**Background**

We make plastic construction kits for children of eight and up. Toy shops and schools ask for a remote-control race car that a child builds, drives, takes apart and builds again. Our pieces share one grid: rods 10 mm square, with 8 mm holes at a pitch of 10 mm. The car must use that grid, so that its pieces also serve other models. Our infrared handset (38 kHz, four channels) exists and is not part of this job.

We plan 40,000 kits a year. We have a toolroom, moulding, printing and packing, and regular suppliers of castings, pressings, turned parts, springs, rubber, textiles, motors and electronics.

**Goals**

- Drive both ways and steer; run straight when the driver lets go, with a correction that needs no opening of the car.
- Two speed settings, changed by the child without spare pieces and without taking the car apart. On fresh cells: slow, at least 0.5 m/s and up a 10° ramp; fast, at least 2 m/s on a smooth floor.
- Turn within a circle of 1.6 m.
- Answer the handset at 4 m indoors.
- Run for 3 hours of play on 4.5 V from AA cells, drawing at most 3.6 W when driving with the steering held over.

**Constraints**

- At most 320 x 200 x 100 mm and 600 g; at least 6 mm clear of the floor.
- Withstand three times its own weight when picked up by one end or set down on one wheel.
- Built by hand; only the cell cover and the steering's correction may need a tool.
- EN 71 and EN 62115: cells behind a cover that needs a tool and keeps its fastener; no harm from a reversed cell or a blocked wheel.
- Factory cost of at most 15 euros, without the handset.

# The design

## What the car has to push, lift and turn

I size for the full 600 g, which is 5.9 N.

- **Ramp:** 5.9 x sin 10° plus 3 % rolling drag is 1.2 N at the tyres. On tyres of 30 mm radius that is 36 N mm.
- **Handling:** three times the weight is 18 N, on the nose or on one wheel.
- **Steering at a standstill:** the front tyres carry about 3 N and stand 10 mm outside their kingpins. With steering arms of 15 mm, that asks for at most 3 x 0.8 x 10 / 15 = 1.6 N.

## Three closed units between two side frames

Gears, steering and electrics each need a closed box. Everything else can be grid pieces that a child pegs together.

| Question | Chosen | Alternative | Why it loses |
|---|---|---|---|
| Backbone | Two side frames, 150 long and 50 high, 50 apart inside | A floor of 10 mm rods | The gearbox's underside is 15 above the ground. A floor under it leaves 5, not 6, and covers the gears |
| Drive motor | Lengthwise, with a crown gear | Across the car | It is 36.5 long with its shaft; the gearbox is 27 wide inside |
| Speed change | Three gears, turned end for end by the child | A lever and sliding gear | More pieces in the same 27 mm, and more cost |
| Steering | Motor, rack and centring spring | Servo with position sensor | Sensor, extra wires and control cost more; the brief needs only left, straight and right |
| Rear axle | Both wheels locked together | Differential | More gears and cost; the price is a wider turn |

The wheelbase is 220. The gearbox is 80 x 50 x 30, the steering box 50 x 30 x 30, and the battery box about 90 x 50 x 20.

## Two speeds from one set of gears

The motor is a stock brushed 130 type: 13,000 rpm idle, 1.5 mN m rated, 4 mN m stalled. A 10-tooth pinion drives the 24-tooth crown gear, whose 12-tooth pinion drives a 20-tooth idler and input wheel. Four steps of 20 to 10 teeth follow.

- **Slow:** 2.4 x 20/12 x 16 = 64 to 1. At 70 % efficiency, 1.5 x 64 x 0.7 = 67 N mm against the 36 needed.
- **Fast:** the three exchange gears are turned end for end, and the last drives a pinion on the output instead of its wheel. That gives 16 to 1 and 17 N mm, against 5 of rolling drag.

The exchange gears' journals lie in notches that open downward. Fingers on the snap lid hold them there, so the child changes speed from below with the axles in place.

At stall the output wheel's teeth carry 180 N mm / 8 mm = 22.5 N. With module 0.8 and a face of 3.3, that is about 22.5 / (3.3 x 0.8 x 0.3) = 28 MPa. Acetal and nylon alternate along the spur train, because acetal on acetal wears. The crown gear and its motor pinion are the exception.

The output is a wheel and a long pinion, joined by a 3 mm steel hexagon. If one wheel is held, the hexagon carries about 35 MPa in shear, which is easy for steel but close to what acetal stands.

## Steering that finds its own centre

The same motor type drives an 8-tooth pinion, a 32-tooth wheel and an 8-tooth pinion on the rack. At stall, 4 mN m x 4 / 2 mm x 0.85 = 6.8 N, against 1.6 N from the tyres and 2.4 N from the spring. The bar moves 5.5 each way, which turns the wheels about 21°.

A hairpin spring straddles a peg on the bar and the eccentric pin of a trim screw. It centres with about 2 N. Turning the screw from below with a screwdriver shifts the wheels by about 6° each way.

Each knuckle turns on two 8 mm balls between two arms. Tubes pin the arms to a pair of 9-hole rods. The wheels have no springs: at this size the tyres are enough on a floor.

## Holes and pegs made to be used again

A hole tapers from 8.04 at each mouth to 7.87 in the middle, because its mould pins need draft. Pegs and studs taper with it and are 0.02 tight. A 0.04 ring in the hole snaps into a groove.

A row of round studs would jam when rod and box shrink differently. One round stud therefore locates each rod on the gearbox and on the steering box's top. The other seven are relieved by 0.2 except for two narrow lands across the row.

## What each family is made of

One car takes 43 short pegs, or 1.7 million a year, so moulding suits nearly everything.

| Pieces | Material | Process and what it asks |
|---|---|---|
| Frames, rods, connectors, tubes, arms, boxes, rims, orange panels | ABS | Injection moulding; most parted at mid-thickness or seam, panels along the skin; through holes drafted both ways, thick corners cored |
| Canopy, two pod panels | PC, smoked | Injection moulding; 1.5 skin, parted along it |
| Pegs, knuckles, steering bar, trim screw | Acetal | Injection moulding; springy and slippery |
| Links, axles | PA6 | Injection moulding |
| Gears | Acetal or PA6 | Injection moulding; most pin-gated on an end face, never on a tooth |
| Tyres | TPE | Injection moulding; stripped off the core |
| Output shaft | 11SMnPb30 | Sawn from drawn hexagon bar |
| Cell contacts | Phosphor bronze | Stamped, nickelled |
| Cell springs; centring spring | Spring steel; stainless 301 | Coiled |
| Receiver board | FR4 | Machine placed |

Two panel shapes, left and right, make all eight pod panels.

**Bought:** motors, infrared receiver, switch, sockets, plugs with coiled leads, pins, screws, threaded insert and cells.

## Cells, leads and a blocked wheel

Three AA cells lie side by side. Ribs beside each plus contact pass the cell's pip and stop its flat end. The cover and the switch face the floor, so both are reached in the built car. The cover's M2 screw is captive.

Each motor's coiled lead plugs into the battery box from above. The steering lead's coil lies ahead of the bridge under the canopy, the drive lead's behind it. Each motor has a resettable fuse, and the controller cuts a motor that draws over 0.7 A for 1 s. Fuses and controller aren't in the model yet.

## Building and reaching things again

1. The three units come screwed shut from our works. One side frame takes the inner grey rods, gearbox, battery box and bridge; the other side closes them in.
2. The front module is built round the steering box and pushed on.
3. Plugs, nose, bumper and canopy follow, then wings, pods, the outer grey rods with the rear axles, and wheels, and last the cells and cover.

Speed, trim, channel and cells are all reached from below.

## Check against the brief

| Target | Verdict |
|---|---|
| 320 x 200 x 100 | Met: 280 x 174 x 87 straight ahead; about 285 x 182 at full lock |
| 600 g | Met by estimate: 520 g |
| 6 mm clearance | Met: 7.5 under the switch knob, 10 under the box |
| Slow, 0.5 m/s; 10° ramp | Met by calculation: 0.62 m/s; 67 N mm against 36 |
| Fast, 2 m/s | To be tested: about 2.2 m/s calculated |
| Two settings, no spare pieces | Met |
| 1.6 m circle | To be tested: 1.4 m by geometry, but the locked axle pushes wide |
| Runs straight, outside correction | Correction met; return to be tested, as the tyres may hold the wheels over until the car rolls: with the idle motor's 0.5 N they can outweigh the spring's 2 N. If rolling doesn't free them, the spring needs more preload |
| 4 m range | To be tested: the receiver looks up from between gearbox and bridge, through the smoked canopy, whose tint must pass infrared, and relies on reflections from most sides |
| 3.6 W | Met by calculation: 2.4 W drive at rated torque + 0.4 W holding = 2.8 W |
| 3 hours | To be tested in mixed play: that full load throughout takes 0.63 A x 3 h = 1.9 Ah, more than the 1.5 Ah or so that an alkaline cell gives at such a current. Play may average 1.5 / 3 = 0.5 A; fast driving on the level takes about 0.22 A. The buyer must say what mix counts |
| Three times its weight | To be tested. The arms stay under 20 MPa, but a rear axle takes 18 x 25 / 16.6 = 27 MPa at its outer collar if set down on the tyre's edge; moist PA6 yields near 45. A round shank there would give 11. The nose's four pegs, 76 behind the bumper, are still to be worked out |
| Built by hand | To be tested: pegs about 45 N, axles up to about 60 N, which is hard for small hands. The second side meets nine pegs and studs at once: if it can't be rocked on, their grip must be eased |
| Cover, reversed cell | Met in layout; conformity to be tested |
| Blocked wheel | To be tested: 1.3 A x 4.5 V = 5.9 W heats the motor until it is cut. Its temperature with the fuse alone has to be worked out |
| 15 euros | Not costed; served by the spring-centred steering, the plain rear axle, one motor type and the shared panel shapes. Moulding times and suppliers' prices must be summed before release |

Two more weak spots remain. The push fits need holes, pegs and studs held to 0.01, so the moulds must be trimmed after first shots. Holding full lock at 0.35 A gives 2.2 N at the bar before friction, against the spring's 2.4 N, so friction has to supply the rest. If it can't, the controller must hold with 0.45 A: 2.8 N and 0.7 W.

design.py (build123d, millimetres) builds the pieces and their assembly, and ends with product, the parts list, where each made piece names the folder of its shop programs. Its other words: bodies: what moves as one, the first standing still; joins: how the copies of a body hold; joints: a tree, each at 0 in the pose drawn; holds_by: the pair that keeps a setting, or hand, or load; stops: copies that meet at the end of a range; loops: pins that close a linkage; couples: gears, screws, belts and cables; rolls: how it runs on the floor; springs: their two ends; cables: drawn only; order: each copy with the way it comes from, and how far; show: about six seconds of the product at work; along: threaded on before the wire is fixed; window: a spring in windows of both bodies; limbs: a latch, tab or flap that bends as part of its piece; yearly: how many are made in a year; spec: the ratings, loads, sizes and flows of such a product; drives: what moves each axis. Part 1 of 3:

FILE: design.py
"""Remote-control race car, pegged together from a construction kit. x: to the car's left, y: to its rear, z: up."""
import math
from functools import cache

from build123d import *


# ---- The building system
PITCH = 10
HALF = PITCH / 2
HOLE = 8
PEG_GRIP, AXLE_GRIP, PIN_GRIP, GRIP = 0.02, 0.09, 0.02, 0.06  # interference of pegs and studs, of axle ribs, of steel pins, of the other press fits
MOUTH = HOLE + 0.04  # holes narrow from their mouths by the draft, and pegs and studs with them; the moulds are trimmed to hold all three to 0.01, as a kit needs
RING, RING_AT, RING_RAMP, GROOVE_FLAT = 0.04, 2.5, 0.5, 0.3  # a ring in each peg hole, this far from its mouth, sits in a groove of the peg
AXLE_RING = 0.1  # the ring in a splined hub, which only the axle's ribs pass
AXLE_SEAT, RIB_PLAY = 2.5, 0.1  # a splined hub grips the tips of two opposite ribs, this far on each side of its ring; the other tips and all flanks have this play
PLAY = 0.2  # of running fits
LEAD = 0.3  # lead-in chamfers
DRAFT, ROUND_DRAFT, HOLE_DRAFT = 0.55, 0.75, 1
WALL = 1.5
STUD_H, STUD_BORE = 4.8, 5.6
DIAMOND_RELIEF, DIAMOND_LAND = 0.2, 2  # a diamond stud is set back this far all round, but for two lands of this width
END_DEPTH = 8.5  # holes in the ends of rods
DIMPLE = [(-1.6, 3.9), (1.6, 3.9), (0, 1.9)]  # corings between the holes
DIMPLE_DEPTH = 2
TUBE_L, TUBE_BORE = 20, 5.8
TUBE_RELIEF, TUBE_LAND = 0.08, 2  # a tube is set back this far all round, but for two lands of this width
SHORT_PEG, LONG_PEG = 9.6, 14
PLATE = 1.6  # base plates of the converters

# ---- The car
AXLE_Z = 30
LOW_Z, UPPER_Z, TOP_Z = AXLE_Z - PITCH, AXLE_Z + PITCH, AXLE_Z + 3 * PITCH  # rows of holes
WHEELBASE = 220
FRAME_X, FRAME_Y = 30, 65  # middle plane and front end of the side frames
FLANK_X = FRAME_X + HALF
BULKHEAD_Y = FRAME_Y - HALF
POD_Y = 110  # seam between the front and rear pod panels
BRIDGE_Y = 120  # the orange rods under the canopy
POST_Y = 180  # the grey uprights beside the gearbox
STEERING_Y = 30
CANOPY_TILT = 2.5
WING_Y, WING_TILT = 190, 28
STAY_FOOT = (WHEELBASE - PITCH, TOP_Z - PITCH)  # the hole of the frame that holds a winglet's stay

# ---- Wheels and front axle
TYRE_R, TYRE_W, TYRE_SHOULDER = AXLE_Z, 25, 3
TREAD_WALL, BEAD_W, BEAD_STRETCH = 2.6, 3, 0.55
GROOVES, GROOVE_DEPTH = [(0, 2.4), (-4.8, 1), (4.8, 1)], 0.8  # middle, width
NOTCHES, NOTCH_FROM = 36, 7.5
RIM_R, BARREL_R, FLANGE = 25.5, 24, 1.3
HUB_R, HUB_OUT, HUB_WAIST, HUB_IN = 5.5, 3.5, -4, -7
SPOKES, SPOKE_BACK = 12, -3.5
PETAL_IN, PETAL_OUT = (7.6, 1), (18.5, 3.7)  # radius of the centre, radius of the end
AXLE_D, AXLE_RIB, SPLINE_BORE = 7.5, 1.7, 6.2
COLLAR_D, COLLAR_L = 7.65, 3  # a rear axle runs on round collars in the middle of the rods' holes, and its ribs clear the rings
BEARING_X = (FRAME_X - PITCH, FRAME_X + 2 * PITCH)  # the two grey rods that carry each rear axle
FRONT_AXLE, REAR_AXLE, AXLE_HEAD = 35, 70, 2.8
FRONT_AXLE_X, REAR_AXLE_X = 52, 8.5  # their inner ends
FRONT_RIM_X, REAR_RIM_X = 82.5, 79.5  # outer faces of the rims
KINGPIN_X, STEER_ARM, LINK_L = 60, 15, 30
BALL, BALL_PLAY, NECK, SEAT_LIP, SEAT_DOME = 8, PLAY, 3.8, 7.8, 28
KNUCKLE_L, KNUCKLE_D, NECK_TAPER = 20, 10.6, 5
ARM_X, ARM_RING = 40, 5.4  # the arm's outermost hole; the radius round its ball seat
ARM_HOLES = [ARM_X - KINGPIN_X - k * PITCH for k in (2, 1, 0)]

# ---- Panels
POD_W, POD_L, POD_TIP = 47.5, 75, 26
POD_SECTION = [(-0.02, 9.3), (0.17, 8.7), (0.34, 7.5), (0.51, 4.3), (0.68, 2.3), (0.85, -0.3), (1, -3.5)]  # share of the width, height
POD_DROOP = 0.4  # the crown is this much lower at the tip
POD_SCOOP = [(0, 50), (13, 57.5), (22, 68)]
POD_LUGS = (10, 40)
POD_STUDS = [(41, 15), (28.5, 60)]
UPRIGHT_TURNS = (-14, 22)  # the uprights follow the pods' edge
NOSE_X, NOSE_W, NOSE_L = 20, 30, 82.5
NOSE_ARCH = [(-1, 5.7), (19, 4.4), (35.5, 1.6), (44, -1.9), (53.5, -3.6), (70, -12.4), (84, -26.8)]  # from the lugs forward, height
BUMPER_REACH, BUMPER_DROP = 76, 27.5
CANOPY_W, CANOPY_L = 30, 57
CANOPY_ARCH = [(-1, 5.7), (11, 5.3), (23, 3.3), (41, -2.9), (59, -11.6)]
CANOPY_PLAN = [(15, 0), (15, 40), (8, CANOPY_L)]
CANOPY_BAND = [(5, 2), (5, 9), (8, 13), (8, 31), (4.5, 37), (4.5, CANOPY_L)]
CANOPY_PADS = [(11.5, 3, 5.5, 6), (13.5, 37, 5.5, 6.5)]  # x, y, half width, half length
WING_W, WING_SPAN = 40, 30
WING_ARCH = [(-7, 5.7), (12, 6), (30, 5.7), (38.5, 2.6), (44.5, -4), (48, -10.5), (50, -17.5)]
WING_PLAN = [(20, -5.2), (20, 44), (10, 50.5)]
WING_BAND = [(11, -6), (11, 3), (6, 8), (6, 27), (12, 33), (12, 39), (7, 43)]
WING_PADS = [(17, -2, 5.5, 7), (18.5, 37.5, 5.5, 5)]
RELIEF = 0.3
CLEAR_LUG = 5.05  # radius of the lugs that are also moulded in polycarbonate

# ---- Gears, motors and screws of the units
PRESSURE, SHIFT, BACKLASH = 20, 0.25, 0.16  # profile shift and backlash, in modules
MODULE, WHEEL_TEETH, PINION_TEETH = 0.8, 20, 10
FINE, MOTOR_TEETH, CROWN_TEETH, CROWN_PINION = 0.5, 10, 24, 12
STEERING_TEETH, STEERING_PINION, STEERING_SHIFT = 32, 8, 0.5  # the steering's wheel, both its pinions, and their profile shift
MOTOR_L, MOTOR_D, MOTOR_FLATS, MOTOR_SHAFT, SHAFT_L = 25, 20, 15, 2, 9.5  # 130-size can motor
PINION_AT, PINION_W = 4, 4
MOTOR_PLAY, PIN_PLAY = 0.1, 0.15  # of a motor in its cradle, a side; of a gear on its pin
PIN, GEAR_PIN, THIN_PIN, STEERING_PIN = 2, 26, 1.5, 16  # ISO 2338 pins: diameter and length in the gearbox, and in the steering box
HUB = 2.2  # radius of the gears' hubs
GATES, VESTIGE = 3, 0.5  # a gear's pin gates, and the most that is left of one; the output's hubs end so far short of the rods
GATE_NOTCH_W, GATE_SINK = 1.3, 0.3  # notches sink the gates under the steering gear's thrust face
SCREW, SCREW_HEAD, PILOT = 2.2, 4.2, 1.7
BOSS_R, HEAD_BOSS_R = 2.4, 3.3
SLOT_L, SLOT_W = 4.5, 1.5  # the small windows beside the seams of gearbox and steering box
RIB, WIRE, LEAD_D, LEAD_GAP = 1.2, 1, 2.2, 0.8  # two ribs pinch each twin lead to LEAD_GAP behind its hole

# ---- Gearbox, about its output: x to the car's rear, y up, z to the car's left
CASE = (-65, 15, -15, 35)
CASE_HALF, CASE_CORNER, CASE_STEP = 15, 5, (-60, 5, 10)  # the front top corner is set back: x, y, half width
CASE_STUDS = [(0, -10), (-10, 0), (0, 10), (0, 30), (-40, 10), (-30, 20), (-50, 20)]
CASE_DIAMONDS = [(-40, -10, 90), (-40, 30, 90), (10, 0, 0)]  # x, y, direction of the row: one round stud locates each grey rod, and its others are diamonds
CASE_TOP_STUDS = (0, -20, -40)
CASE_TOP_SLOTS, CASE_REAR_SLOTS, CASE_SLOT_Z = (-12, -30), (16, 27), 5
LID_HINGE, LID_HALF, LID_EAR, LID_BEAM = (-58, -10), 12, (4, 6.4), 7
CASE_SCREWS, CASE_SEAT = [(10, 10), (-25, 12), (-60, 30), LID_HINGE], 8
LATCH_W, LATCH_T, LATCH_Y, LATCH_TIP, BARB = 14, 1.4, 3, 5.5, 1
GEAR_STEP = MODULE * (WHEEL_TEETH + PINION_TEETH) / 2
GEAR_W, GEAR_HALF, PLANE_STEP, GEAR_SHAFT, SHAFT_RIB = 3.3, 9.6, 3.8, 4.8, 1.4
PLANES = {name: k * PLANE_STEP for name, k in (("Output", 2), ("Green", 1), ("Blue", 0), ("Orange", -1))}  # where each large wheel lies along its shaft
IDLER_FACE = 7.6  # beyond this radius the idler's teeth are bevelled at 45 degrees, to pass the case's set-back corner
WHEEL_ROOT = MODULE * (WHEEL_TEETH / 2 - 1.5)  # a large wheel's radius under its teeth
JOURNAL, JOURNAL_END, OUTPUT_D, OUTPUT_SOCKET = 2.4, 11.8, 10.4, 6.6
OUTPUT_SPLIT, OUTPUT_HEX, OUTPUT_SHAFT = 1.5, 3, 16  # the output's pinion ends here; a steel hexagon of this size and length joins it to the wheel
GUIDE_HALF, GUIDE_Y, GUIDE_T = 5.7, -6.5, 1.3  # the mouth of the V that leads a journal into its notch, and its rib
CROWN_AT, CROWN_RING, CROWN_ROOT = (-40, 23), (6, 7.3), 3.3
CROWN_TOOTH = [(2.15, 0.2, 0.12), (CROWN_ROOT + 0.1, 0.62, 0.92)]  # z, and half the thickness at the inner and outer end
CROWN_TO_MOTOR, CASE_LEAD_Y = 12.5, 22

# ---- Steering box, about its middle, with the car's axes
BOX_HALF, BOX_LONG = 15, 25
BOX_STUDS = [(0, -10), (-10, 0), (10, 0), (0, 10)]
BOX_FRONT_SLOT, BOX_SIDE_SLOT = (5, 7), (0, 4)  # x and z; y and z
BOX_SCREWS, BOX_SEAT = [(x, y) for x in (-11.5, 11.5) for y in (-21.5, 21.5)], -2.5
BAR_Y, BAR_Z, BAR_T, BAR_REACH, TRAVEL = (-15, -5), -10, 5, 35, 5.5
POST_W, MOTOR_FACE_Y, RACK_GEAR_Z = 4, -10.5, -4.7
STEERING_GEAR = (5, 7.3, 10.3)  # where its wheel and its hub begin, and its end
TRIM_Y, TRIM_D, TRIM_THROW = 10, 6, 0.7
SPRING_WIRE, SPRING_D, SPRING_TURNS, SPRING_PITCH, SPRING_Y, SPRING_Z, SPRING_LEG = 0.8, 6, 5.5, 0.9, 19.5, -10.3, 24.1
SPRING_PRELOAD = 75  # degrees by which the legs would cross, were they free: 2 N on the bar at the centre, 2.4 N at lock
FINGER_Y, BOX_LEAD_X = -2.8, 5.5

# ---- Battery box, about its middle, with its cover up; in the car, cover and switch face the floor
TRAY_HALF, TRAY_LONG, TRAY_TOP, TRAY_CORNER, COVER_END = 24.8, 44.8, 6, 4, 22.2
CELL_D, CELL_L, CELL_PITCH, CELL_ROOM = 14.3, 50.3, 15.2, 14.8  # IEC LR6: 49.2 to 50.5 long and 14.5 across at most
KEY_GAP, KEY_H = 6.5, 0.6  # ribs beside each plus contact pass an LR6's pip (5.5 across, 1 high) and stop its flat end (7 across)
COIL_D, COIL_WIRE, COIL_TURNS, COIL_FREE, COIL_FITTED = 5, 0.5, 4, 9.7, 6  # the spring at each minus end: 4.5 N on the shortest cell, 6.8 N on the longest
BULK_T, BULK_TOP, BULK_HALF, BULK_FRONT = 1.6, 5.5, 21.1, -36.3
STRIP, STRIP_R, CLIP_BACK, CLIP_JAW, JAW_W = 0.2, 0.6, 7, 9.5, 6.2
BOARD, BOARD_T, BOARD_CORNER, BOARD_Y, BOARD_Z = (45, 18.5), 1.6, 2, 33.4, -0.6
SCREW_HOLE, POWER_HOLE, LEG_HOLE, EYE_HOLE = 2.4, 1.2, 0.8, 0.9
BOARD_SCREWS, SOCKETS, SWITCH_AT, EYE_AT = [(-19, -5.6), (19, -5.6)], [(-15, 3.4), (15, 3.4)], (0, 5.4), (7, 0.4)  # on the board
BOARD_POSTS = [(-20, 7), (20, 7)]  # they bear the push of the plugs
SOCKET_D, SOCKET_BORE, SOCKET_PINS = 9, 7, [(-1.75, 0), (1.75, 0)]
SWITCH_STEP, KNOB, KNOB_H = 2, 3, 2.5
SWITCH_PINS = [((k - 2.5) * SWITCH_STEP, y) for y in (-1.25, 1.25) for k in range(6)]
EYE_BODY, EYE_LENS, EYE_LENS_AT, EYE_PINS = (5, 6.95, 2.8), 2, 4.2, [(x, 0) for x in (-2.54, 0, 2.54)]  # Vishay Minicast: body, radius of the lens, its distance from the legs' end
EYE_BEND, EYE_DISH, EYE_SUNK = 2.2, 9.6, 0.5  # the legs are bent square this far from the body, which lies flush in a round dish
SOCKET_H, PLUG_IN, PLUG_L = PITCH + BOARD_Z - 0.2, 6, 15
BATTERY_PADS = [(-13, -6.4), (13, -6.4)]
COVER_SCREW, COVER_TONGUES = (0, -41.3), (-10, 10)
CAPTIVE, CAPTIVE_L, CAPTIVE_THREAD, CAPTIVE_WAIST, CAPTIVE_HOLE = 2, 8, 3, 1.4, 1.7  # the cover's M2 screw, and the hole that keeps it by its waist
INSERT_D, INSERT_L, INSERT_SUNK = 3, 4, CAPTIVE_THREAD + 0.4  # undone, the screw's thread turns free between insert and cover

BASE = (Align.CENTER, Align.CENTER, Align.MIN)
CUT = Mode.SUBTRACT
SIDES = (1, -1)


def sin(angle):
    return math.sin(math.radians(angle))


def cos(angle):
    return math.cos(math.radians(angle))


def row(count):
    """The centres of a row of holes, about its middle."""
    return [(k - (count - 1) / 2) * PITCH for k in range(count)]


def meet(a, ra, b, rb):
    """The point at ra from a and rb from b, to the left of the line from a to b."""
    d = math.dist(a, b)
    along = (ra**2 - rb**2 + d**2) / (2 * d)
    aside = math.sqrt(ra**2 - along**2)
    ux, uy = (b[0] - a[0]) / d, (b[1] - a[1]) / d
    return a[0] + along * ux - aside * uy, a[1] + along * uy + aside * ux


def bearing(a, b):
    return math.degrees(math.atan2(b[1] - a[1], b[0] - a[0]))


def facing(origin, way):
    """A place whose z points the given way."""
    return Plane(origin, z_dir=way).location


# ---- Features that many pieces share
def turned(*profile):
    """A body of revolution about z, from (radius, z) points."""
    with BuildPart() as body:
        with BuildSketch(Plane.XZ):
            Polygon(*profile, align=None)
        revolve()
    return body.part


def block(x0, x1, y0, y1, z0, z1, taper=0):
    """A rib or pad that rises from z0 to z1 and narrows by its draft."""
    with BuildPart() as body:
        with BuildSketch(Plane.XY.offset(z0) if z1 > z0 else Plane((0, 0, z0), (1, 0, 0), (0, 0, -1))):
            with Locations(((x0 + x1) / 2, math.copysign(1, z1 - z0) * (y0 + y1) / 2)):
                Rectangle(abs(x1 - x0), abs(y1 - y0))
        extrude(amount=abs(z1 - z0), taper=taper)
    return body.part


def boss(radius, z0, z1):
    """A drafted round boss, or the pin of a cored hole: the radius holds at z1, and grows toward z0."""
    return turned((0, z0), (radius + abs(z1 - z0) * sin(ROUND_DRAFT), z0), (radius, z1), (0, z1))


def put(feature, *places, mode=Mode.ADD):
    """Adds a feature to the piece being built, or cuts it, at each place."""
    with Locations(*places):
        add(feature, mode=mode)


def hole_r(depth, diameter=MOUTH):
    return diameter / 2 - depth * sin(HOLE_DRAFT)


def peg_r(height):
    return hole_r(height) + PEG_GRIP / 2


def ring(radius, at=RING_AT, flat=0, height=RING):
    """The (radius, z) points of a hole's ring, or with a flat of the groove for it; radius gives the plain face's at each z."""
    crest = [(radius(at) - height, z) for z in sorted({at - flat, at + flat})]
    start, end = at - flat - RING_RAMP, at + flat + RING_RAMP
    return [(radius(start), start), *crest, (radius(end), end)]


def groove(radius=peg_r, at=RING_AT, depth=RING):
    return ring(radius, at, GROOVE_FLAT, depth)


def flipped(points):
    return [(r, -z) for r, z in points[::-1]]


@cache
def peg_hole(length):
    h = length / 2
    inner = [*ring(hole_r), (hole_r(h), h)] if h > RING_AT else ring(hole_r)[:2]
    half = [(r, h - depth) for r, depth in [(0, 0), (MOUTH / 2 + LEAD, 0), (hole_r(LEAD), LEAD), *inner]]
    return turned(*half, *flipped(half)[1:])


@cache
def end_hole(diameter=MOUTH, depth=END_DEPTH):
    wall = [(hole_r(LEAD, diameter), LEAD), *(ring(hole_r) if diameter == MOUTH else []), (hole_r(depth, diameter), depth)]
    return turned(*flipped([(0, -0.1), (diameter / 2 + LEAD + 0.1, -0.1), *wall, (0, depth)]))


@cache
def stud(root=0.3, relief=0):
    radius = lambda z: peg_r(z) - relief
    r = radius(STUD_H - LEAD)
    return turned((0, -root), (radius(-root), -root), *groove(radius), (r, STUD_H - LEAD), (r - LEAD, STUD_H), (STUD_BORE / 2, STUD_H), (hole_r(STUD_H, STUD_BORE), 0.1), (0, 0.1))


@cache
def diamond_stud():
    """For a row along x: its two lands grip the hole across the row, and its relief takes up the shrinkage along it."""
    with BuildPart() as body:
        add(stud())
        add(block(-DIAMOND_LAND / 2, DIAMOND_LAND / 2, -HALF, HALF, -WALL, HALF, DRAFT), mode=Mode.INTERSECT)
        add(stud(relief=DIAMOND_RELIEF))
    return body.part


def stud_post(height):
    """A stud that points down, on a hollow post of that height."""
    r, post, bore = peg_r(STUD_H - LEAD), HOLE / 2 + 0.6, STUD_BORE / 2
    lean = height * sin(ROUND_DRAFT)
    return turned((post + lean, height), (post, 0), (peg_r(0), 0), *flipped(groove())[::-1], (r, LEAD - STUD_H), (r - LEAD, -STUD_H),
                  (bore, -STUD_H), (hole_r(height + STUD_H, STUD_BORE), height))


def dimples(places, thickness=PITCH, depth=DIMPLE_DEPTH):
    """Cores out the corners between neighbouring holes, from both faces. places: (x, y, direction of the row)."""
    with BuildPart() as core:
        with BuildSketch(Plane.XY.offset(thickness / 2)):
            Polygon(*DIMPLE, align=None)
        extrude(amount=depth, dir=(0, 0, -1), taper=2)
    put(core.part, *[Pos(x, y) * Rot(0, 0, turn + side) * Rot(0, face, 0) for x, y, turn in places for side in (0, 180) for face in (0, 180)], mode=CUT)


@cache
def flutes(length=None):
    """The corings on both faces of a rod, beside the tube of an end hole: square, of that length, or round like a hole."""
    with BuildPart() as core:
        if length:
            Box(length, HOLE - 0.1, PITCH)
        else:
            Cylinder((HOLE - 0.1) / 2, PITCH)
        Box(PITCH, PITCH, 2 * (HALF - DIMPLE_DEPTH), mode=CUT)
        Cylinder(HOLE / 2 + 0.93, PITCH, rotation=(0, 90, 0), mode=CUT)
    return core.part


# ---- Rods, frames and connectors
def plain_rod(count, rounded=False, thickness=PITCH):
    with BuildPart() as rod:
        with BuildSketch():
            if rounded:
                SlotOverall(count * PITCH, PITCH)
            else:
                Rectangle(count * PITCH, PITCH)
        extrude(amount=thickness / 2, both=True, taper=DRAFT)
    return rod.part


def holed_rod(count, rounded=False, thickness=PITCH):
    with BuildPart() as rod:
        add(plain_rod(count, rounded, thickness))
        put(peg_hole(thickness), *[(x, 0) for x in row(count)], mode=CUT)
        dimples([(x, 0, 0) for x in row(count - 1)], thickness, thickness / 5)
    return rod.part


def rod_ends(count):
    return [facing((side * count * HALF, 0, 0), (side, 0, 0)) for side in SIDES]


def make_rod_9():
    return holed_rod(9)


def make_round_rod_7():
    return holed_rod(7, rounded=True)


def make_round_rod_3():
    return holed_rod(3, rounded=True)


def make_flat_rod_7():
    return holed_rod(7, rounded=True, thickness=HALF)


def grey_rod(count):
    with BuildPart() as rod:
        add(holed_rod(count))
        put(end_hole(HOLE - 1, HALF), *rod_ends(count), mode=CUT)
    return rod.part


def make_grey_rod_5():
    return grey_rod(5)


def make_grey_rod_3():
    return grey_rod(3)


def cross_rod(count):
    with BuildPart() as rod:
        add(plain_rod(count))
        put(peg_hole(PITCH), *[(x, 0) for x in row(count - 2)], mode=CUT)
        put(end_hole(), *rod_ends(count), mode=CUT)
        if count > 3:
            put(flutes(), *[(side * row(count)[-1], 0) for side in SIDES], mode=CUT)
            dimples([(x, 0, 0) for x in row(count - 1)])
        else:
            put(flutes(HOLE - 0.5), *[(side * (row(count)[-1] - 0.2), 0) for side in SIDES], mode=CUT)
    return rod.part


def make_cross_rod_5():
    return cross_rod(5)


def make_cross_rod_3():
    return cross_rod(3)


def make_dual_rod():
    """A stud at one end, a hole in the other, and holes that alternate in direction."""
    cells = row(5)
    with BuildPart() as rod:
        add(plain_rod(5))
        put(peg_hole(PITCH), (cells[2], 0), (cells[4], 0), mode=CUT)
        put(peg_hole(PITCH), *[facing((x, 0, 0), (0, 1, 0)) for x in (cells[1], cells[3])], mode=CUT)
        put(stud(), rod_ends(5)[0])
        put(end_hole(), rod_ends(5)[1], mode=CUT)
        put(flutes(HOLE - 0.5), (cells[0] + 0.2, 0), mode=CUT)
    return rod.part


def frame_holes(count):
    rails = [(x, side * 2 * PITCH) for x in row(count)[:-1] for side in SIDES]
    return rails + [(x, y) for x in (row(count)[0], row(count)[-1]) for y in row(3)]


def frame(count):
    length, rail = count * PITCH, 2 * PITCH
    with BuildPart() as body:
        with BuildSketch():
            Rectangle(length, 5 * PITCH)
        extrude(amount=HALF, both=True, taper=DRAFT)
        with BuildSketch():
            Rectangle(length - 2 * PITCH, 3 * PITCH)
        extrude(amount=HALF, both=True, taper=-DRAFT, mode=CUT)
        put(peg_hole(PITCH), *frame_holes(count), mode=CUT)
        dimples([(x, side * rail, 0) for x in row(count - 1)[:-1] for side in SIDES] + [(x, y, 90) for x in (row(count)[0], row(count)[-1]) for y in row(2)])
        put(stud(), *[facing((-length / 2, side * rail, 0), (-1, 0, 0)) for side in SIDES])
        put(end_hole(), *[facing((length / 2, side * rail, 0), (1, 0, 0)) for side in SIDES], mode=CUT)
    return body.part


def make_long_frame():
    return frame(10)


def make_square_frame():
    return frame(5)


def peg(length):
    h, collar = length / 2, LEAD - 0.05
    outside = [(peg_r(h) - LEAD, h), (peg_r(h - LEAD), h - LEAD), *groove()[::-1], (peg_r(collar), collar)]
    with BuildPart() as body:
        with BuildSketch(Plane.XZ):
            Polygon((STUD_BORE / 2, h), *outside, (peg_r(0) + collar, 0), *flipped(outside), (STUD_BORE / 2, -h), (STUD_BORE / 2 - h * sin(DRAFT), 0), align=None)
        revolve()
    return body.part


def make_short_peg():
    return peg(SHORT_PEG)


def make_long_peg():
    return peg(LONG_PEG)


def round_tube(relief=0):
    r, h = hole_r(HALF - 0.5) + GRIP / 2 - relief, TUBE_L / 2
    half = [*groove(lambda z: r, HALF - RING_AT), *groove(lambda z: r, h - RING_AT), (r, h - LEAD), (r - LEAD, h), (TUBE_BORE / 2, h)]
    with BuildPart() as tube:
        with BuildSketch(Plane.XZ):
            Polygon(*half, (TUBE_BORE / 2 - h * sin(DRAFT), 0), *flipped(half), align=None)
        revolve()
    return tube.part


def make_tube():
    """Its two lands grip an arm's cheeks and the rod between them; it springs oval into its relief, so that a thumb pushes it in."""
    with BuildPart() as tube:
        add(round_tube())
        Box(TUBE_LAND, PITCH, 2 * TUBE_L, mode=Mode.INTERSECT)
        add(round_tube(TUBE_RELIEF))
    return tube.part


def make_angle_converter():
    """A cube with a hole along z; on its plate, one pitch higher, a stud that points to -y."""
    with BuildPart() as body:
        with BuildSketch(Plane.XZ.offset(-HALF)):
            Rectangle(PITCH, PITCH)
        extrude(amount=PITCH, taper=DRAFT)
        add(block(-HALF, HALF, HALF, HALF + PLATE, -HALF, 3 * HALF))
        put(end_hole(MOUTH, PITCH), facing((0, 0, -HALF), (0, 0, -1)), mode=CUT)
        put(stud(), facing((0, HALF, PITCH), (0, -1, 0)))
    return body.part


def make_two_to_one():
    with BuildPart() as body:
        with BuildSketch():
            SlotCenterToCenter(PITCH, PITCH - 0.6)
        extrude(amount=-PLATE)
        put(stud(), *[(x, 0) for x in row(2)])
        put(stud(), facing((0, 0, -PLATE), (0, 0, -1)))
    return body.part


# ---- Wheels
def axle_section(rib=AXLE_RIB, diameter=AXLE_D):
    with BuildSketch() as cross:
        Rectangle(rib, 2 * diameter)
        Rectangle(2 * diameter, rib)
        Circle(diameter / 2, mode=Mode.INTERSECT)
    return cross.sketch


@cache
def spline_socket(depth, ring_at):
    """Eight grooves that take the axle's cross in two positions; narrowest at z = 0. In either position only two opposite floors have the ring and grip, so the hub springs oval."""
    rib, seat = (AXLE_RIB + RIB_PLAY) / 2, ring_at + AXLE_SEAT
    reach = lambda z: (AXLE_D - AXLE_GRIP) / 2 + max(z - seat, 0) * sin(HOLE_DRAFT)
    floor = [(reach(0), 0), *ring(reach, ring_at, height=AXLE_RING)] if ring_at else ring(reach, 0, height=AXLE_RING)[1:]
    pair = block(-rib, rib, -HALF, HALF, 0, depth, -DRAFT)
    with BuildPart() as free:
        put(pair, Rot(0, 0, 90), Rot(0, 0, 135))
        Cylinder((AXLE_D + RIB_PLAY) / 2, depth, align=BASE, mode=Mode.INTERSECT)
    with BuildPart() as socket:
        put(pair, Rot(0, 0, 0), Rot(0, 0, 45))
        add(boss(SPLINE_BORE / 2, depth, 0))
        add(turned((0, 0), *floor, (reach(seat), seat), (reach(depth), depth), (0, depth)), mode=Mode.INTERSECT)
        add(free.part)
    return socket.part


def axle(length, grooves):
    r = AXLE_D / 2
    with BuildPart() as body:
        extrude(axle_section(), amount=length)
        add(turned((0, 0), (r - LEAD, 0), (r + 0.1, LEAD + 0.1), (r + 0.1, length - LEAD - 0.1), (r - LEAD, length), (0, length)), mode=Mode.INTERSECT)
        for at in grooves:
            notch = groove(lambda z: r, at, AXLE_RING)
            add(turned((r + 1, notch[0][1]), *notch, (r + 1, notch[-1][1])), mode=CUT)
    return body.part


def make_front_axle():
    with BuildPart() as body:
        add(axle(FRONT_AXLE, [FRONT_RIM_X + HUB_WAIST - FRONT_AXLE_X]))
        with Locations((0, 0, KNUCKLE_L - 2)):
            Cylinder(AXLE_D / 2, 2, align=BASE)
        Cylinder(HOLE / 2 + 0.8, AXLE_HEAD, align=BASE)  # the head keeps it in the knuckle
    return body.part


def make_rear_axle():
    r, h = COLLAR_D / 2, COLLAR_L / 2
    half = [(0, h), (r - LEAD, h), (r, h - LEAD)]
    with BuildPart() as body:
        add(axle(REAR_AXLE, [RING_AT, REAR_RIM_X + HUB_WAIST - REAR_AXLE_X]))
        put(turned(*half, *flipped(half)), *[(0, 0, x - REAR_AXLE_X) for x in BEARING_X])
    return body.part


def rim_room():
    """The hollow behind the spokes."""
    inner = BARREL_R - WALL
    return turned((0, HUB_IN), (HUB_R, HUB_IN), (HUB_R + 0.1, SPOKE_BACK), (inner, SPOKE_BACK), (inner + 0.3, -TYRE_W), (0, -TYRE_W))


def make_rim():
    (r0, a), (r1, b) = PETAL_IN, PETAL_OUT
    lean = math.degrees(math.asin((b - a) / (r1 - r0)))
    near, far = (r0 - a * sin(lean), a * cos(lean)), (r1 - b * sin(lean), b * cos(lean))
    with BuildPart() as petal:
        with BuildSketch(Plane.XY.offset(SPOKE_BACK)):
            with BuildLine():
                ThreePointArc((near[0], -near[1]), (r0 - a, 0), near)
                Line(near, far)
                ThreePointArc(far, (r1 + b, 0), (far[0], -far[1]))
                Line((far[0], -far[1]), (near[0], -near[1]))
            make_face()
        extrude(amount=HUB_OUT - SPOKE_BACK, dir=(0, 0, 1), taper=-1.5)
    with BuildPart() as rim:
        with BuildSketch(Plane.XZ):
            with BuildLine():
                Polyline((RIM_R, -LEAD), (RIM_R, -FLANGE), (BARREL_R, -FLANGE), (BARREL_R, FLANGE - TYRE_W), (RIM_R - 0.4, FLANGE - TYRE_W), (RIM_R - 0.4, -TYRE_W),
                         (0, -TYRE_W), (0, HUB_OUT), (HUB_R - LEAD, HUB_OUT), (HUB_R, HUB_OUT - LEAD))
                ThreePointArc((HUB_R, HUB_OUT - LEAD), (RIM_R - PITCH, 2), (RIM_R - LEAD, 0))
                Line((RIM_R - LEAD, 0), (RIM_R, -LEAD))
            make_face()
        revolve()
        add(rim_room(), mode=CUT)
        with PolarLocations(0, SPOKES, 15):
            add(petal.part, mode=CUT)
        socket = spline_socket(PITCH, 0)
        put([socket, socket.mirror(Plane.XY)], Pos(0, 0, HUB_WAIST), mode=CUT)
        add(turned((0, HUB_IN), (AXLE_D / 2 + LEAD, HUB_IN), (AXLE_D / 2 - 1, HUB_IN + 1 + LEAD), (0, HUB_IN + 1 + LEAD)), mode=CUT)
    return rim.part


def make_tyre():
    h, seat, inside = TYRE_W / 2, TYRE_W / 2 - FLANGE, TYRE_R - TREAD_WALL
    floor = TYRE_R - 0.6
    with BuildPart() as notch:
        with BuildSketch(Plane.YZ.offset(floor)):
            Polygon((-0.5, NOTCH_FROM), (0.5, NOTCH_FROM), (1.2, h), (-1.2, h), align=None)
        extrude(amount=1)
    with BuildPart() as tyre:
        with BuildSketch(Plane.XZ) as section:
            side = [(BARREL_R - BEAD_STRETCH, seat - BEAD_W), (BARREL_R - BEAD_STRETCH, seat), (RIM_R + 0.1, seat), (RIM_R + 0.5, h), (TYRE_R, h)]
            Polygon((inside, seat - BEAD_W - 1), *side, *flipped(side), (inside, BEAD_W + 1 - seat), align=None)
            fillet(section.vertices().group_by(Axis.X)[-1], TYRE_SHOULDER)
            for z, width in GROOVES:
                with Locations((TYRE_R, z)):
                    Rectangle(2 * GROOVE_DEPTH, width, mode=CUT)
        revolve()
        put(notch.part, *[Rot(0, 0, k * 360 / NOTCHES + 5) * Rot(flip, 0, 0) for k in range(NOTCHES) for flip in (0, 180)], mode=CUT)
    return tyre.part


# ---- Front axle
def make_arm():
    """Origin in the ball seat, which opens toward -z; the fork points to -x."""
    heel, knee, r = ARM_HOLES[0] - HALF, ARM_HOLES[-1] + 6, (BALL + BALL_PLAY) / 2
    with BuildPart() as arm:
        with BuildSketch():
            half = [(heel - 1, PITCH), (knee, PITCH), (0, ARM_RING - 2)]
            Polygon(*[(x, -y) for x, y in half], *half[::-1], align=None)
        extrude(amount=HALF, both=True, taper=DRAFT)
        with BuildSketch():
            gap = [(heel - 2, HALF + 0.02), (knee - 0.5, HALF + 0.02), (-ARM_RING - 1.5, 2)]
            Polygon(*[(x, -y) for x, y in gap], *gap[::-1], align=None)
        extrude(amount=HALF, both=True, taper=-DRAFT, mode=CUT)
        Cylinder(ARM_RING, HALF)
        with BuildSketch(Plane.XZ):
            half = [(ARM_HOLES[0], HALF), (knee - 1, HALF), (-ARM_RING - 0.5, HALF / 2), (ARM_RING + 1, HALF / 2)]
            Polygon(*[(x, -z) for x, z in half], *half[::-1], align=None)
            with Locations((ARM_HOLES[0], 0)):
                Circle(HALF)
        extrude(amount=PITCH + 1, both=True, mode=Mode.INTERSECT)
        put(end_hole(MOUTH, HALF + 0.5), *[facing((x, side * PITCH, 0), (0, side, 0)) for x in ARM_HOLES for side in SIDES], mode=CUT)
        with BuildSketch(Plane.XZ.offset(PITCH - 1)):
            with Locations(*[Pos(x + HALF, 0) * Rot(0, 0, turn) for x in ARM_HOLES[:-1] for turn in (0, 180)]):
                Polygon(*DIMPLE, align=None)
        corings = extrude(amount=1, taper=-2, mode=CUT)
        mirror(corings, about=Plane.XZ, mode=CUT)
        with BuildSketch(Plane.XZ):
            with BuildLine():
                Polyline((0, HALF), (0, -HALF), (r + LEAD, -HALF), (r + LEAD, -HALF / 2), (r, LEAD - HALF / 2), (r, 0))
                dome = CenterArc((0, 0), r, 0, SEAT_DOME)
                Polyline(dome @ 1, ((dome @ 1).X, HALF), (0, HALF))
            make_face()
        revolve(mode=CUT)
    return arm.part


def ball_end(reach):
    """A ball on a neck that thickens toward its root, along z."""
    with BuildPart() as end:
        with BuildSketch(Plane.XZ):
            with Locations((0, reach)):
                Circle(BALL / 2)
            waist = reach - BALL / 2 + 1
            Polygon((0, 0), (NECK / 2 + waist * sin(NECK_TAPER), 0), (NECK / 2, waist), (0, waist), align=None)
            split(bisect_by=Plane.YZ)
        revolve()
        put(turned((0, -HALF), (1.4, -HALF), (1.3, 0), (1.4, HALF), (0, HALF)), facing((0, 0, reach), (0, 1, 0)), mode=CUT)  # cored
    return end.part


def make_knuckle():
    """The axle's tube lies along z; the kingpin's balls are on y, the steering balls on x."""
    r, end = KNUCKLE_D / 2, KNUCKLE_L - HALF
    with BuildPart() as knuckle:
        add(turned((0, -HALF), (r - 0.1, -HALF), (r, 0), (r - 0.2, end), (0, end)))
        put(ball_end(PITCH), *[Rot(0, 0, 90 * k) * Rot(90, 0, 0) for k in (0, 2)])
        put(ball_end(STEER_ARM), *[Rot(0, 0, 90 * k) * Rot(90, 0, 0) for k in (1, 3)])
        with BuildSketch():
            Polygon((0, -4.6), (PITCH, 0), (0, 4.6), (-PITCH, 0), align=None)
        extrude(amount=0.8, both=True)
        bore = (AXLE_D + PLAY) / 2
        add(turned((0, -HALF), (bore + LEAD, -HALF), (bore + 0.05, LEAD - HALF), (bore, 0), (bore + end * sin(DRAFT), end), (0, end)), mode=CUT)
    return knuckle.part


def make_link():
    with BuildPart() as seat:
        Sphere((BALL + BALL_PLAY) / 2)
        r, h = SEAT_LIP / 2, HALF / 2
        add(turned((0, -h), (r + LEAD, -h), (r, LEAD - h), (r, h - LEAD), (r + LEAD, h), (0, h)))
    with BuildPart() as link:
        with BuildSketch():
            SlotCenterToCenter(LINK_L, PITCH + 0.4)
        extrude(amount=HALF / 2, both=True, taper=DRAFT)
        put(peg_hole(HALF), *[(x, 0) for x in row(2)], mode=CUT)
        put(seat.part, *[(side * LINK_L / 2, 0) for side in SIDES], mode=CUT)
        dimples([(x, 0, 0) for x in row(3)], HALF, 1)
    return link.part


# ---- Body panels
def arcs(points):
    for k in range(0, len(points) - 2, 2):
        ThreePointArc(*points[k : k + 3])


def lug_body(height, r=HALF - 0.1):
    """A lug 5 thick, from y = 0, for a hole along y; it hangs from a panel at that height."""
    with BuildPart() as lug:
        with BuildSketch(Plane.XZ):
            Circle(r)
            Polygon((-r, 0), (r, 0), (r + height * sin(DRAFT), height), (-r - height * sin(DRAFT), height), align=None)
        extrude(amount=-HALF)
        with BuildSketch(Plane.YZ):
            lean = (height + HALF) * sin(DRAFT)
            Polygon((lean, -HALF), (HALF - lean, -HALF), (HALF, height), (0, height), align=None)
        extrude(amount=PITCH, both=True, mode=Mode.INTERSECT)
    return lug.part


def pod_width(y):
    """The outer edge is an arc, square to the seam."""
    sag = POD_W - POD_TIP
    radius = (POD_L**2 + sag**2) / (2 * sag)
    return POD_W - radius + math.sqrt(radius**2 - y**2)


def pod_points(y, depth):
    edge, crown = POD_SECTION[-1][1], 1 - POD_DROOP * (y / POD_L) ** 2
    return [(share * pod_width(y), edge + (z - edge) * crown - depth) for share, z in POD_SECTION]


def under_pod():
    """All that lies under the middle of the panel's skin."""
    with BuildPart() as under:
        for y in range(-12, 93, 13):
            line = pod_points(y, WALL / 2)
            (x0, z0), (x1, z1) = line[0], line[-1]
            with BuildSketch(Plane.XZ.offset(-y)):
                Polygon((-30, -40), (80, -40), (80, z1 - 0.4), (x1 + 1, z1 - 0.4), *line[-2:0:-1], (x0 - 1, z0 + 0.1), (-30, z0 + 0.1), align=None)
        loft()
    return under.part


@cache
def make_left_panel():
    """Origin on the inner face, at the seam and the height of the lugs' holes; the tip points to +y."""
    top, lugs = POD_SECTION[0][1] + 1, [Pos(0, y) * Rot(0, 0, -90) for y in POD_LUGS]
    with BuildPart() as skin:
        for k in range(6):
            y = 0.1 + k * (POD_L + 1) / 5
            outer, inner = pod_points(y, 0), pod_points(y, WALL)
            with BuildSketch(Plane.XZ.offset(-y)):
                with BuildLine():
                    arcs(outer)
                    arcs(inner)
                    Line(outer[0], inner[0])
                    Line(outer[-1], inner[-1])
                make_face()
        loft()
    with BuildPart() as panel:
        put(lug_body(top, CLEAR_LUG), *lugs)
        put(stud_post(top + HALF), *[(x, y, -HALF) for x, y in POD_STUDS])
        add(under_pod(), mode=Mode.INTERSECT)
        add(skin.part)
        with BuildSketch():
            with BuildLine():
                ThreePointArc(*POD_SCOOP)
                Polyline(POD_SCOOP[-1], (POD_TIP - 3, POD_L - 3), (POD_TIP - 1, POD_L), (POD_W, POD_L), (POD_W, POD_L + 5), (-5, POD_L + 5), (-5, -5), (0, -5), POD_SCOOP[0])
            make_face()
        extrude(amount=2 * PITCH, both=True, mode=CUT)
        put(end_hole(MOUTH, HALF + 0.1), *[lug * Rot(90, 0, 0) for lug in lugs], mode=CUT)
    return panel.part


def make_right_panel():
    with BuildPart() as panel:
        add(mirror(make_left_panel(), about=Plane.XZ, mode=Mode.PRIVATE))
    return panel.part


def beside(arch, depth):
    """An arch's points, moved inward by depth."""
    moved = []
    for k, (y, z) in enumerate(arch):
        slope = bearing(arch[max(k - 1, 0)], arch[min(k + 1, len(arch) - 1)])
        moved.append((y + depth * sin(slope), z - depth * cos(slope)))
    return moved


def arched_skin(arch, outer=0, inner=WALL):
    a, b = beside(arch, outer), beside(arch, inner)
    with BuildPart() as skin:
        with BuildSketch(Plane.YZ):
            with BuildLine():
                arcs(a)
                arcs(b)
                Line(a[0], b[0])
                Line(a[-1], b[-1])
            make_face()
        extrude(amount=3 * PITCH, both=True)
    return skin.part


def under_arch(arch):
    """All that lies under the middle of an arched panel's skin."""
    line = beside(arch, WALL / 2)
    ends = [(line[-1][0] + 30, arch[-1][1]), (line[-1][0] + 30, -60), (line[0][0] - 30, -60), (line[0][0] - 30, line[0][1])]
    with BuildPart() as under:
        with BuildSketch(Plane.YZ):
            with BuildLine():
                arcs([*line[:-1], arch[-1]])
                Polyline(arch[-1], *ends, line[0])
            make_face()
        extrude(amount=6 * PITCH, both=True)
    return under.part


def both_sides(half):
    return [*half, *[(-x, y) for x, y in half[::-1]]]


def relief(arch, band, pads):
    """The raised centre band and the four pads on a panel."""
    with BuildPart() as raised:
        with BuildSketch():
            Polygon(*both_sides(band), align=None)
            for x, y, across, along in pads:
                with Locations((x, y), (-x, y)):
                    Ellipse(across + 0.8, along + 0.8, mode=CUT)
                    Ellipse(across, along)
        extrude(amount=3 * PITCH, both=True)
        add(arched_skin(arch, -RELIEF, WALL / 3), mode=Mode.INTERSECT)
    return raised.part


def end_lug_holes():
    put(end_hole(MOUTH, HALF + 0.1), *[facing((side * PITCH, 0, 0), (0, -1, 0)) for side in SIDES], mode=CUT)


def make_nose_panel():
    """Origin between the lugs' holes, on their face; it runs along +y."""
    with BuildPart() as panel:
        put(lug_body(HALF + 1), *[(side * PITCH, 0) for side in SIDES])
        put(stud_post(2 * PITCH), *[(side * PITCH, BUMPER_REACH, -BUMPER_DROP) for side in SIDES])
        add(under_arch(NOSE_ARCH), mode=Mode.INTERSECT)
        add(arched_skin(NOSE_ARCH))
        add(block(-NOSE_W / 2, NOSE_W / 2, 0, NOSE_L, -40, 10), mode=Mode.INTERSECT)
        end_lug_holes()
    return panel.part


def make_canopy():
    with BuildPart() as panel:
        put(lug_body(HALF + 1, CLEAR_LUG), *[(side * PITCH, 0) for side in SIDES])
        add(under_arch(CANOPY_ARCH), mode=Mode.INTERSECT)
        add(arched_skin(CANOPY_ARCH))
        add(relief(CANOPY_ARCH, CANOPY_BAND, CANOPY_PADS))
        with BuildSketch():
            Polygon(*both_sides([(HALF + 0.05, PLATE + 0.2), (HALF + 0.05, 0), *CANOPY_PLAN]), align=None)
        extrude(amount=3 * PITCH, both=True, mode=Mode.INTERSECT)
        end_lug_holes()
    return panel.part


def make_winglet():
    """Origin between the front lugs' holes; it runs along +y."""
    lugs = [Pos(side * WING_W / 2, y) * Rot(0, 0, side * 90) for side in SIDES for y in (0, WING_SPAN)]
    with BuildPart() as panel:
        put(lug_body(HALF + 1), *lugs)
        add(under_arch(WING_ARCH), mode=Mode.INTERSECT)
        add(arched_skin(WING_ARCH))
        add(relief(WING_ARCH, WING_BAND, WING_PADS))
        with BuildSketch():
            Polygon(*both_sides(WING_PLAN), align=None)
        extrude(amount=3 * PITCH, both=True, mode=Mode.INTERSECT)
        put(end_hole(MOUTH, HALF + 0.1), *[lug * Rot(90, 0, 0) for lug in lugs], mode=CUT)
    return panel.part


# ---- Gears and bought parts
def gear_section(module, teeth, shift):
    """Involute teeth with fully rounded roots; one of them points along x. The tips of a pinion that is shifted far are cut back."""
    pitch = module * teeth / 2
    base, tip, root = pitch * cos(PRESSURE), pitch + module * (1 + min(shift, SHIFT)), pitch - module * (1.25 - shift)
    involute = lambda angle: math.degrees(math.tan(angle) - angle)
    thick = module * (math.pi / 2 + 2 * shift * math.tan(math.radians(PRESSURE)) - BACKLASH)
    half = lambda r: math.degrees(thick / 2 / pitch) + involute(math.radians(PRESSURE)) - involute(math.acos(min(base / r, 1)))
    at = lambda r, angle: (r * cos(angle), r * sin(angle))
    step = 360 / teeth
    gap = step / 2 - half(base)
    foot = min(root * cos(gap) / (1 - sin(gap)), base)  # where the root's round meets the flank
    flank = (foot, (2 * base + tip) / 3, tip) if foot > base - 0.05 else (foot, base, (2 * base + tip) / 3, tip)
    with BuildSketch() as section:
        with BuildLine():
            for k in range(teeth):
                rise, fall = ([at(r, k * step + side * half(r)) for r in flank] for side in (-1, 1))
                for points in (rise, fall):
                    if len(points) > 3:
                        Line(*points[:2])
                    ThreePointArc(*points[-3:])
                Line(rise[-1], fall[-1])
                ThreePointArc(fall[0], at(root, (k + 0.5) * step), at(foot, (k + 1) * step - half(foot)))
        make_face()
    return section.sketch


def teeth(module, count, z0, z1, shift=SHIFT):
    """Adds a toothed wheel to the piece being built: pinions are shifted out, wheels in."""
    section = gear_section(module, count, shift if count < 17 else -shift)
    extrude(section.moved(Pos(0, 0, z0)), amount=z1 - z0, dir=(0, 0, 1))


def pin_bore(z0, z1, pin=PIN):
    """The running bore for a steel pin, narrowest in its middle."""
    r, flare = (pin + PIN_PLAY) / 2, (z1 - z0) / 2 * sin(DRAFT)
    add(turned((0, z0), (r + flare, z0), (r, (z0 + z1) / 2), (r + flare, z1), (0, z1)), mode=CUT)


def shaft(radius, z0, widest, z1):
    add(turned((0, z0), (radius - (widest - z0) * sin(DRAFT), z0), (radius, widest), (radius - (z1 - widest) * sin(DRAFT), z1), (0, z1)))


def web(face, way, hub):
    """Cores a large wheel out from that face, between its hub and its rim."""
    rim, floor = WHEEL_ROOT - WALL, face + way * GEAR_W / 2
    add(turned((hub, face), (rim, face), (rim - 0.1, floor), (hub * 1.04, floor)), mode=CUT)

def exchange_gear(colour):
    """The shaft is a cross, whose four ribs also carry the cored pinion."""
    low, high = PLANES[colour] - GEAR_W / 2, PLANES[colour] + GEAR_W / 2
    top, r, rib = high + PLANE_STEP + 0.1, GEAR_SHAFT / 2, SHAFT_RIB / 2
    with BuildPart() as gear:
        teeth(MODULE, WHEEL_TEETH, low, high)
        teeth(MODULE, PINION_TEETH, high, top)
        web(low, 1, 0)
        add(boss(r - 0.2, top, high), mode=CUT)
        for end in (-GEAR_HALF, GEAR_HALF):
            put(block(-r, r, -rib, rib, high, end, DRAFT), Rot(0, 0, 0), Rot(0, 0, 90))
        shaft(JOURNAL / 2 + 0.2, -GEAR_HALF, high, GEAR_HALF)
        Cylinder(JOURNAL / 2, 2 * JOURNAL_END)
        chamfer(gear.edges().group_by(Axis.Z)[0] + gear.edges().group_by(Axis.Z)[-1], LEAD)
    return gear.part


def make_green_gear():
    return exchange_gear("Green")


def make_blue_gear():
    return exchange_gear("Blue")


def make_orange_gear():
    return exchange_gear("Orange")


def output_half(collar_from, inner_end):
    """Finishes a half of the output: its hub toward +z, with the socket for an axle, and the hole for the hexagon shaft."""
    r, neck, end, floor = OUTPUT_D / 2, CASE_HALF - WALL - PLAY, CASE_HALF - VESTIGE, CASE_HALF - OUTPUT_SOCKET
    add(turned((0, end), (r - LEAD, end), (r, end - LEAD), (r, neck), (r + 0.7, neck), (r + 0.8, collar_from), (0, collar_from)))
    put(spline_socket(OUTPUT_SOCKET, REAR_AXLE_X + RING_AT - floor), Pos(0, 0, floor), mode=CUT)
    add(turned((0, end), (AXLE_D / 2 + LEAD, end), (AXLE_D / 2 - 1, end - 1 - LEAD), (0, end - 1 - LEAD)), mode=CUT)
    extrude(hexagon(OUTPUT_HEX - GRIP).moved(Pos(0, 0, inner_end)), amount=floor - inner_end, dir=(0, 0, 1), mode=CUT)
    add(turned((0, inner_end), (OUTPUT_HEX / 2 + 0.4, inner_end), (OUTPUT_HEX / 2 - 0.2, inner_end + 0.6), (0, inner_end + 0.6)), mode=CUT)


def hexagon(across):
    with BuildSketch() as section:
        RegularPolygon(across / 2, 6, major_radius=False)
    return section.sketch


def make_output_gear():
    """The output's large wheel, for the slow setting. Its neck clears the green wheel."""
    low = PLANES["Output"] - GEAR_W / 2
    with BuildPart() as gear:
        teeth(MODULE, WHEEL_TEETH, low, low + GEAR_W)
        add(boss(3, low, OUTPUT_SPLIT + 0.1))
        output_half(low + GEAR_W, OUTPUT_SPLIT + 0.1)
    return gear.part


def make_output_pinion():
    """The output's long pinion, for the fast setting; in the gearbox its hub points to -z."""
    low = PLANES["Output"] - GEAR_W / 2
    with BuildPart() as gear:
        teeth(MODULE, PINION_TEETH, -OUTPUT_SPLIT, low)
        output_half(low, -OUTPUT_SPLIT)
    return gear.part


def make_output_shaft():
    with BuildPart() as bar:
        extrude(hexagon(OUTPUT_HEX), amount=OUTPUT_SHAFT / 2, both=True)
    return bar.part


def make_input_gear():
    """Its long pinion meets the first exchange gear either way round; its far end is drafted."""
    low, knee = PLANES["Output"] - GEAR_W / 2, PLANES["Orange"] + GEAR_W / 2 + 0.2
    with BuildPart() as gear:
        teeth(MODULE, WHEEL_TEETH, low, low + GEAR_W)
        teeth(MODULE, PINION_TEETH, knee, low)
        loft([gear_section(MODULE, PINION_TEETH, shift).moved(Pos(0, 0, z)) for shift, z in ((SHIFT, knee), (SHIFT / 2, PLANES["Orange"] - GEAR_W / 2))], ruled=True)
        web(low + GEAR_W, -1, HUB + 0.2)
        shaft(HUB, -GEAR_HALF, low, GEAR_HALF)
        pin_bore(-GEAR_HALF, GEAR_HALF)
    return gear.part


def make_idler_gear():
    """Bridges the way from the crown gear down to the row of gears."""
    low = PLANES["Output"] - GEAR_W / 2
    with BuildPart() as gear:
        teeth(MODULE, WHEEL_TEETH, low, low + GEAR_W)
        add(turned((IDLER_FACE, low + GEAR_W), (IDLER_FACE + GEAR_W, low + GEAR_W), (IDLER_FACE + GEAR_W, low)), mode=CUT)
        web(low, 1, HUB + 0.2)
        shaft(HUB, -GEAR_HALF, low + GEAR_W, GEAR_HALF)
        pin_bore(-GEAR_HALF, GEAR_HALF)
    return gear.part


def make_crown_gear():
    """Face teeth toward -z for the motor's pinion, and a pinion on its back."""
    (tip, *thin), (root, *thick) = CROWN_TOOTH
    with BuildPart() as tooth:
        for r, a, b in zip(CROWN_RING, thin, thick):
            with BuildSketch(Plane.YZ.offset(r)):
                Polygon((-a, tip), (a, tip), (b, root), (-b, root), align=None)
        loft(ruled=True)
    with BuildPart() as gear:
        add(turned((0, CROWN_ROOT), (CROWN_RING[1] + 0.3, CROWN_ROOT), (CROWN_RING[1] + 0.3, CROWN_ROOT + RIB), (0, CROWN_ROOT + RIB)))
        with PolarLocations(0, CROWN_TEETH):
            add(tooth.part)
        teeth(MODULE, CROWN_PINION, CROWN_ROOT + RIB, GEAR_HALF - 0.3)
        shaft(HUB, -GEAR_HALF, CROWN_ROOT + RIB / 2, GEAR_HALF)
        pin_bore(-GEAR_HALF, GEAR_HALF)
    return gear.part


def motor_pinion(count, shift):
    r = (MOTOR_SHAFT - GRIP) / 2
    with BuildPart() as pinion:
        teeth(FINE, count, 0, PINION_W, shift)
        add(turned((0, 0), (r + LEAD, 0), (r, LEAD), (r, PINION_W), (0, PINION_W)), mode=CUT)
    return pinion.part


def make_motor_pinion():
    return motor_pinion(MOTOR_TEETH, SHIFT)


def make_steering_pinion():
    return motor_pinion(STEERING_PINION, STEERING_SHIFT)


def can_section(play=0):
    with BuildSketch() as can:
        Circle(MOTOR_D / 2 + play)
        Rectangle(2 * MOTOR_D, MOTOR_FLATS + 2 * play, mode=Mode.INTERSECT)
    return can.sketch


def make_motor_can():
    with BuildPart() as can:
        extrude(can_section(), amount=-MOTOR_L)
        add(turned((0, -MOTOR_L - 2), (5, -MOTOR_L - 2), (5, -1), (3, -1), (3, 1.6), (0, 1.6)))
        for x in (-3, 3):
            add(block(x - 0.75, x + 0.75, 6, 6.3, -MOTOR_L, -MOTOR_L - 2))  # solder tags
        with Locations((0, 0, -MOTOR_L - 1.1)):
            Cylinder(MOTOR_SHAFT / 2 + 0.02, 2 * MOTOR_L, align=BASE, mode=CUT)
    return can.part


def make_motor_shaft():
    return turned((0, -MOTOR_L - 1), (MOTOR_SHAFT / 2, -MOTOR_L - 1), (MOTOR_SHAFT / 2, SHAFT_L - 0.2), (MOTOR_SHAFT / 2 - 0.2, SHAFT_L), (0, SHAFT_L))


def make_pin(diameter, length):
    r, edge = diameter / 2, diameter / 10
    return turned((0, 0), (r - edge, 0), (r, edge), (r, length - edge), (r - edge, length), (0, length))


def make_screw(length):
    r, head = SCREW / 2, SCREW_HEAD / 2
    with BuildPart() as screw:
        add(turned((0, -length), (0.2, -length), (r, 1.76 - length), (r, 0), (head, 0), (head, 1.06), (1.4, 1.83), (0, 1.83)))
        put(block(-1, 1, -0.25, 0.25, 0.85, 2), Rot(0, 0, 0), Rot(0, 0, 90), mode=CUT)
    return screw.part


def make_captive_screw():
    r, waist, shoulder = CAPTIVE / 2, CAPTIVE_WAIST / 2, CAPTIVE_THREAD - CAPTIVE_L
    with BuildPart() as screw:
        add(turned((0, -CAPTIVE_L), (r - 0.25, -CAPTIVE_L), (r, 0.25 - CAPTIVE_L), (r, shoulder), (waist, shoulder), (waist, 0), (CAPTIVE, 0), (CAPTIVE, 0.7), (1.2, 1.6), (0, 1.6)))
        put(block(-1, 1, -0.25, 0.25, 0.7, 2), Rot(0, 0, 0), Rot(0, 0, 90), mode=CUT)
    return screw.part


def sleeve(outside, inside, z0, z1):
    return turned((inside / 2, z0), (outside / 2, z0), (outside / 2, z1), (inside / 2, z1))


def make_cover_insert():
    return sleeve(INSERT_D, CAPTIVE, -INSERT_L, 0)


def slot(at, along, out, reach=1):
    """A small window through a wall, from its inner face outward."""
    return Plane(at, along, out).location * block(-SLOT_L / 2, SLOT_L / 2, -SLOT_W / 2, SLOT_W / 2, -WALL - 0.4, reach)


def screw_way(seat, outside, hole=SCREW_HOLE):
    """Clearance hole from z = 0 to the head's seat, and the counterbore from there outward."""
    r, head = hole / 2, SCREW_HEAD / 2 + 0.15
    return turned((0, 0), (r, 0), (r + abs(seat) * sin(DRAFT), seat), (head, seat), (head + abs(outside - seat) * sin(DRAFT), outside), (0, outside))


def pilot_hole(depth):
    r = PILOT / 2
    return turned((0, 0), (r + LEAD, 0), (r, LEAD), (r - depth * sin(DRAFT), depth), (0, depth))


# ---- Gearbox
INPUT_AT = (-4 * GEAR_STEP, 0)
IDLER_AT = meet(INPUT_AT, MODULE * (WHEEL_TEETH - 2 * SHIFT), CROWN_AT, MODULE * (WHEEL_TEETH + CROWN_PINION) / 2)
DRIVE_MOTOR = Plane((CROWN_AT[0] + CROWN_TO_MOTOR, CROWN_AT[1], 0), (0, 0, 1), (-1, 0, 0)).location
NOTCHES_X = [-k * GEAR_STEP for k in (3, 2, 1)]
LATCH_X = CASE[1] - 0.15 - LATCH_T  # the inner face of the latch's tab
CATCH_X = LATCH_X - 0.25


def case_body(inset):
    """The outside of the left shell, or with an inset its room."""
    x0, x1, y0, y1 = CASE
    step_x, step_y, step_z = CASE_STEP
    with BuildPart() as body:
        with BuildSketch():
            with Locations(((x0 + x1) / 2, (y0 + y1) / 2)):
                RectangleRounded(x1 - x0 - 2 * inset, y1 - y0 - 2 * inset, CASE_CORNER - inset)
        extrude(amount=CASE_HALF - inset, taper=DRAFT)
        fillet(body.edges().group_by(Axis.Z)[-1], 2 - inset)
        for rise in (0, PITCH):
            with BuildSketch(Plane.XY.offset(step_z - inset + rise)):
                with Locations((step_x + 0.4 * inset + rise, step_y - 0.4 * inset - rise)):
                    Rectangle(50, 60, align=(Align.MAX, Align.MIN))
        loft(ruled=True, mode=CUT)
    return body.part


def lead_hole(at, way):
    return facing(at, way) * boss(LEAD_D / 2 + 0.1, -1, 3)


def case_openings():
    """For the lid, its latch and the lead."""
    x0, x1, y0, _ = CASE
    with BuildPart() as openings:
        add(block(x0 - 1, x1 + 1, y0 - 1, LID_HINGE[1] - 1, 0, LID_HALF + 0.1, DRAFT))
        add(block(0, x1 + 1, y0, LID_HINGE[1] + 0.3, 0, LID_HALF + 0.1, DRAFT))
        add(block(x1 - WALL - 0.2, x1 + 1, y0, LATCH_TIP + 2.4, 0, LATCH_W / 2 + 0.3, DRAFT))  # with room for a fingernail
        add(lead_hole((x0, CASE_LEAD_Y, 0), (1, 0, 0)))
    return openings.part


def case_slots(reach=1):
    """The windows in the left shell's top, and those in its rear."""
    _, x1, _, y1 = CASE
    return [slot((x, y1, CASE_SLOT_Z), (1, 0, 0), (0, 1, 0), reach) for x in CASE_TOP_SLOTS], [slot((x1, y, CASE_SLOT_Z), (0, 1, 0), (1, 0, 0), reach) for y in CASE_REAR_SLOTS]


def journal_guides():
    """A zigzag rib on the side wall: a V for each journal, which ends in its notch."""
    r = (JOURNAL + PLAY) / 2
    with BuildSketch() as rib:
        for grow, mode in ((GUIDE_T, Mode.ADD), (0, CUT)):
            with Locations(*[(x, 0) for x in NOTCHES_X]):
                Circle(r + grow, mode=mode)
                Polygon(*both_sides([(r + grow, 0), (r + grow, grow / 2 - r), (GUIDE_HALF + grow, GUIDE_Y + grow / 2), (GUIDE_HALF + grow, GUIDE_Y)])[::-1], align=None, mode=mode)
    with BuildPart() as guides:
        extrude(rib.sketch.moved(Pos(0, 0, GEAR_HALF + 0.15)), amount=CASE_HALF - WALL / 2 - GEAR_HALF, dir=(0, 0, 1), taper=-DRAFT)
    return guides.part
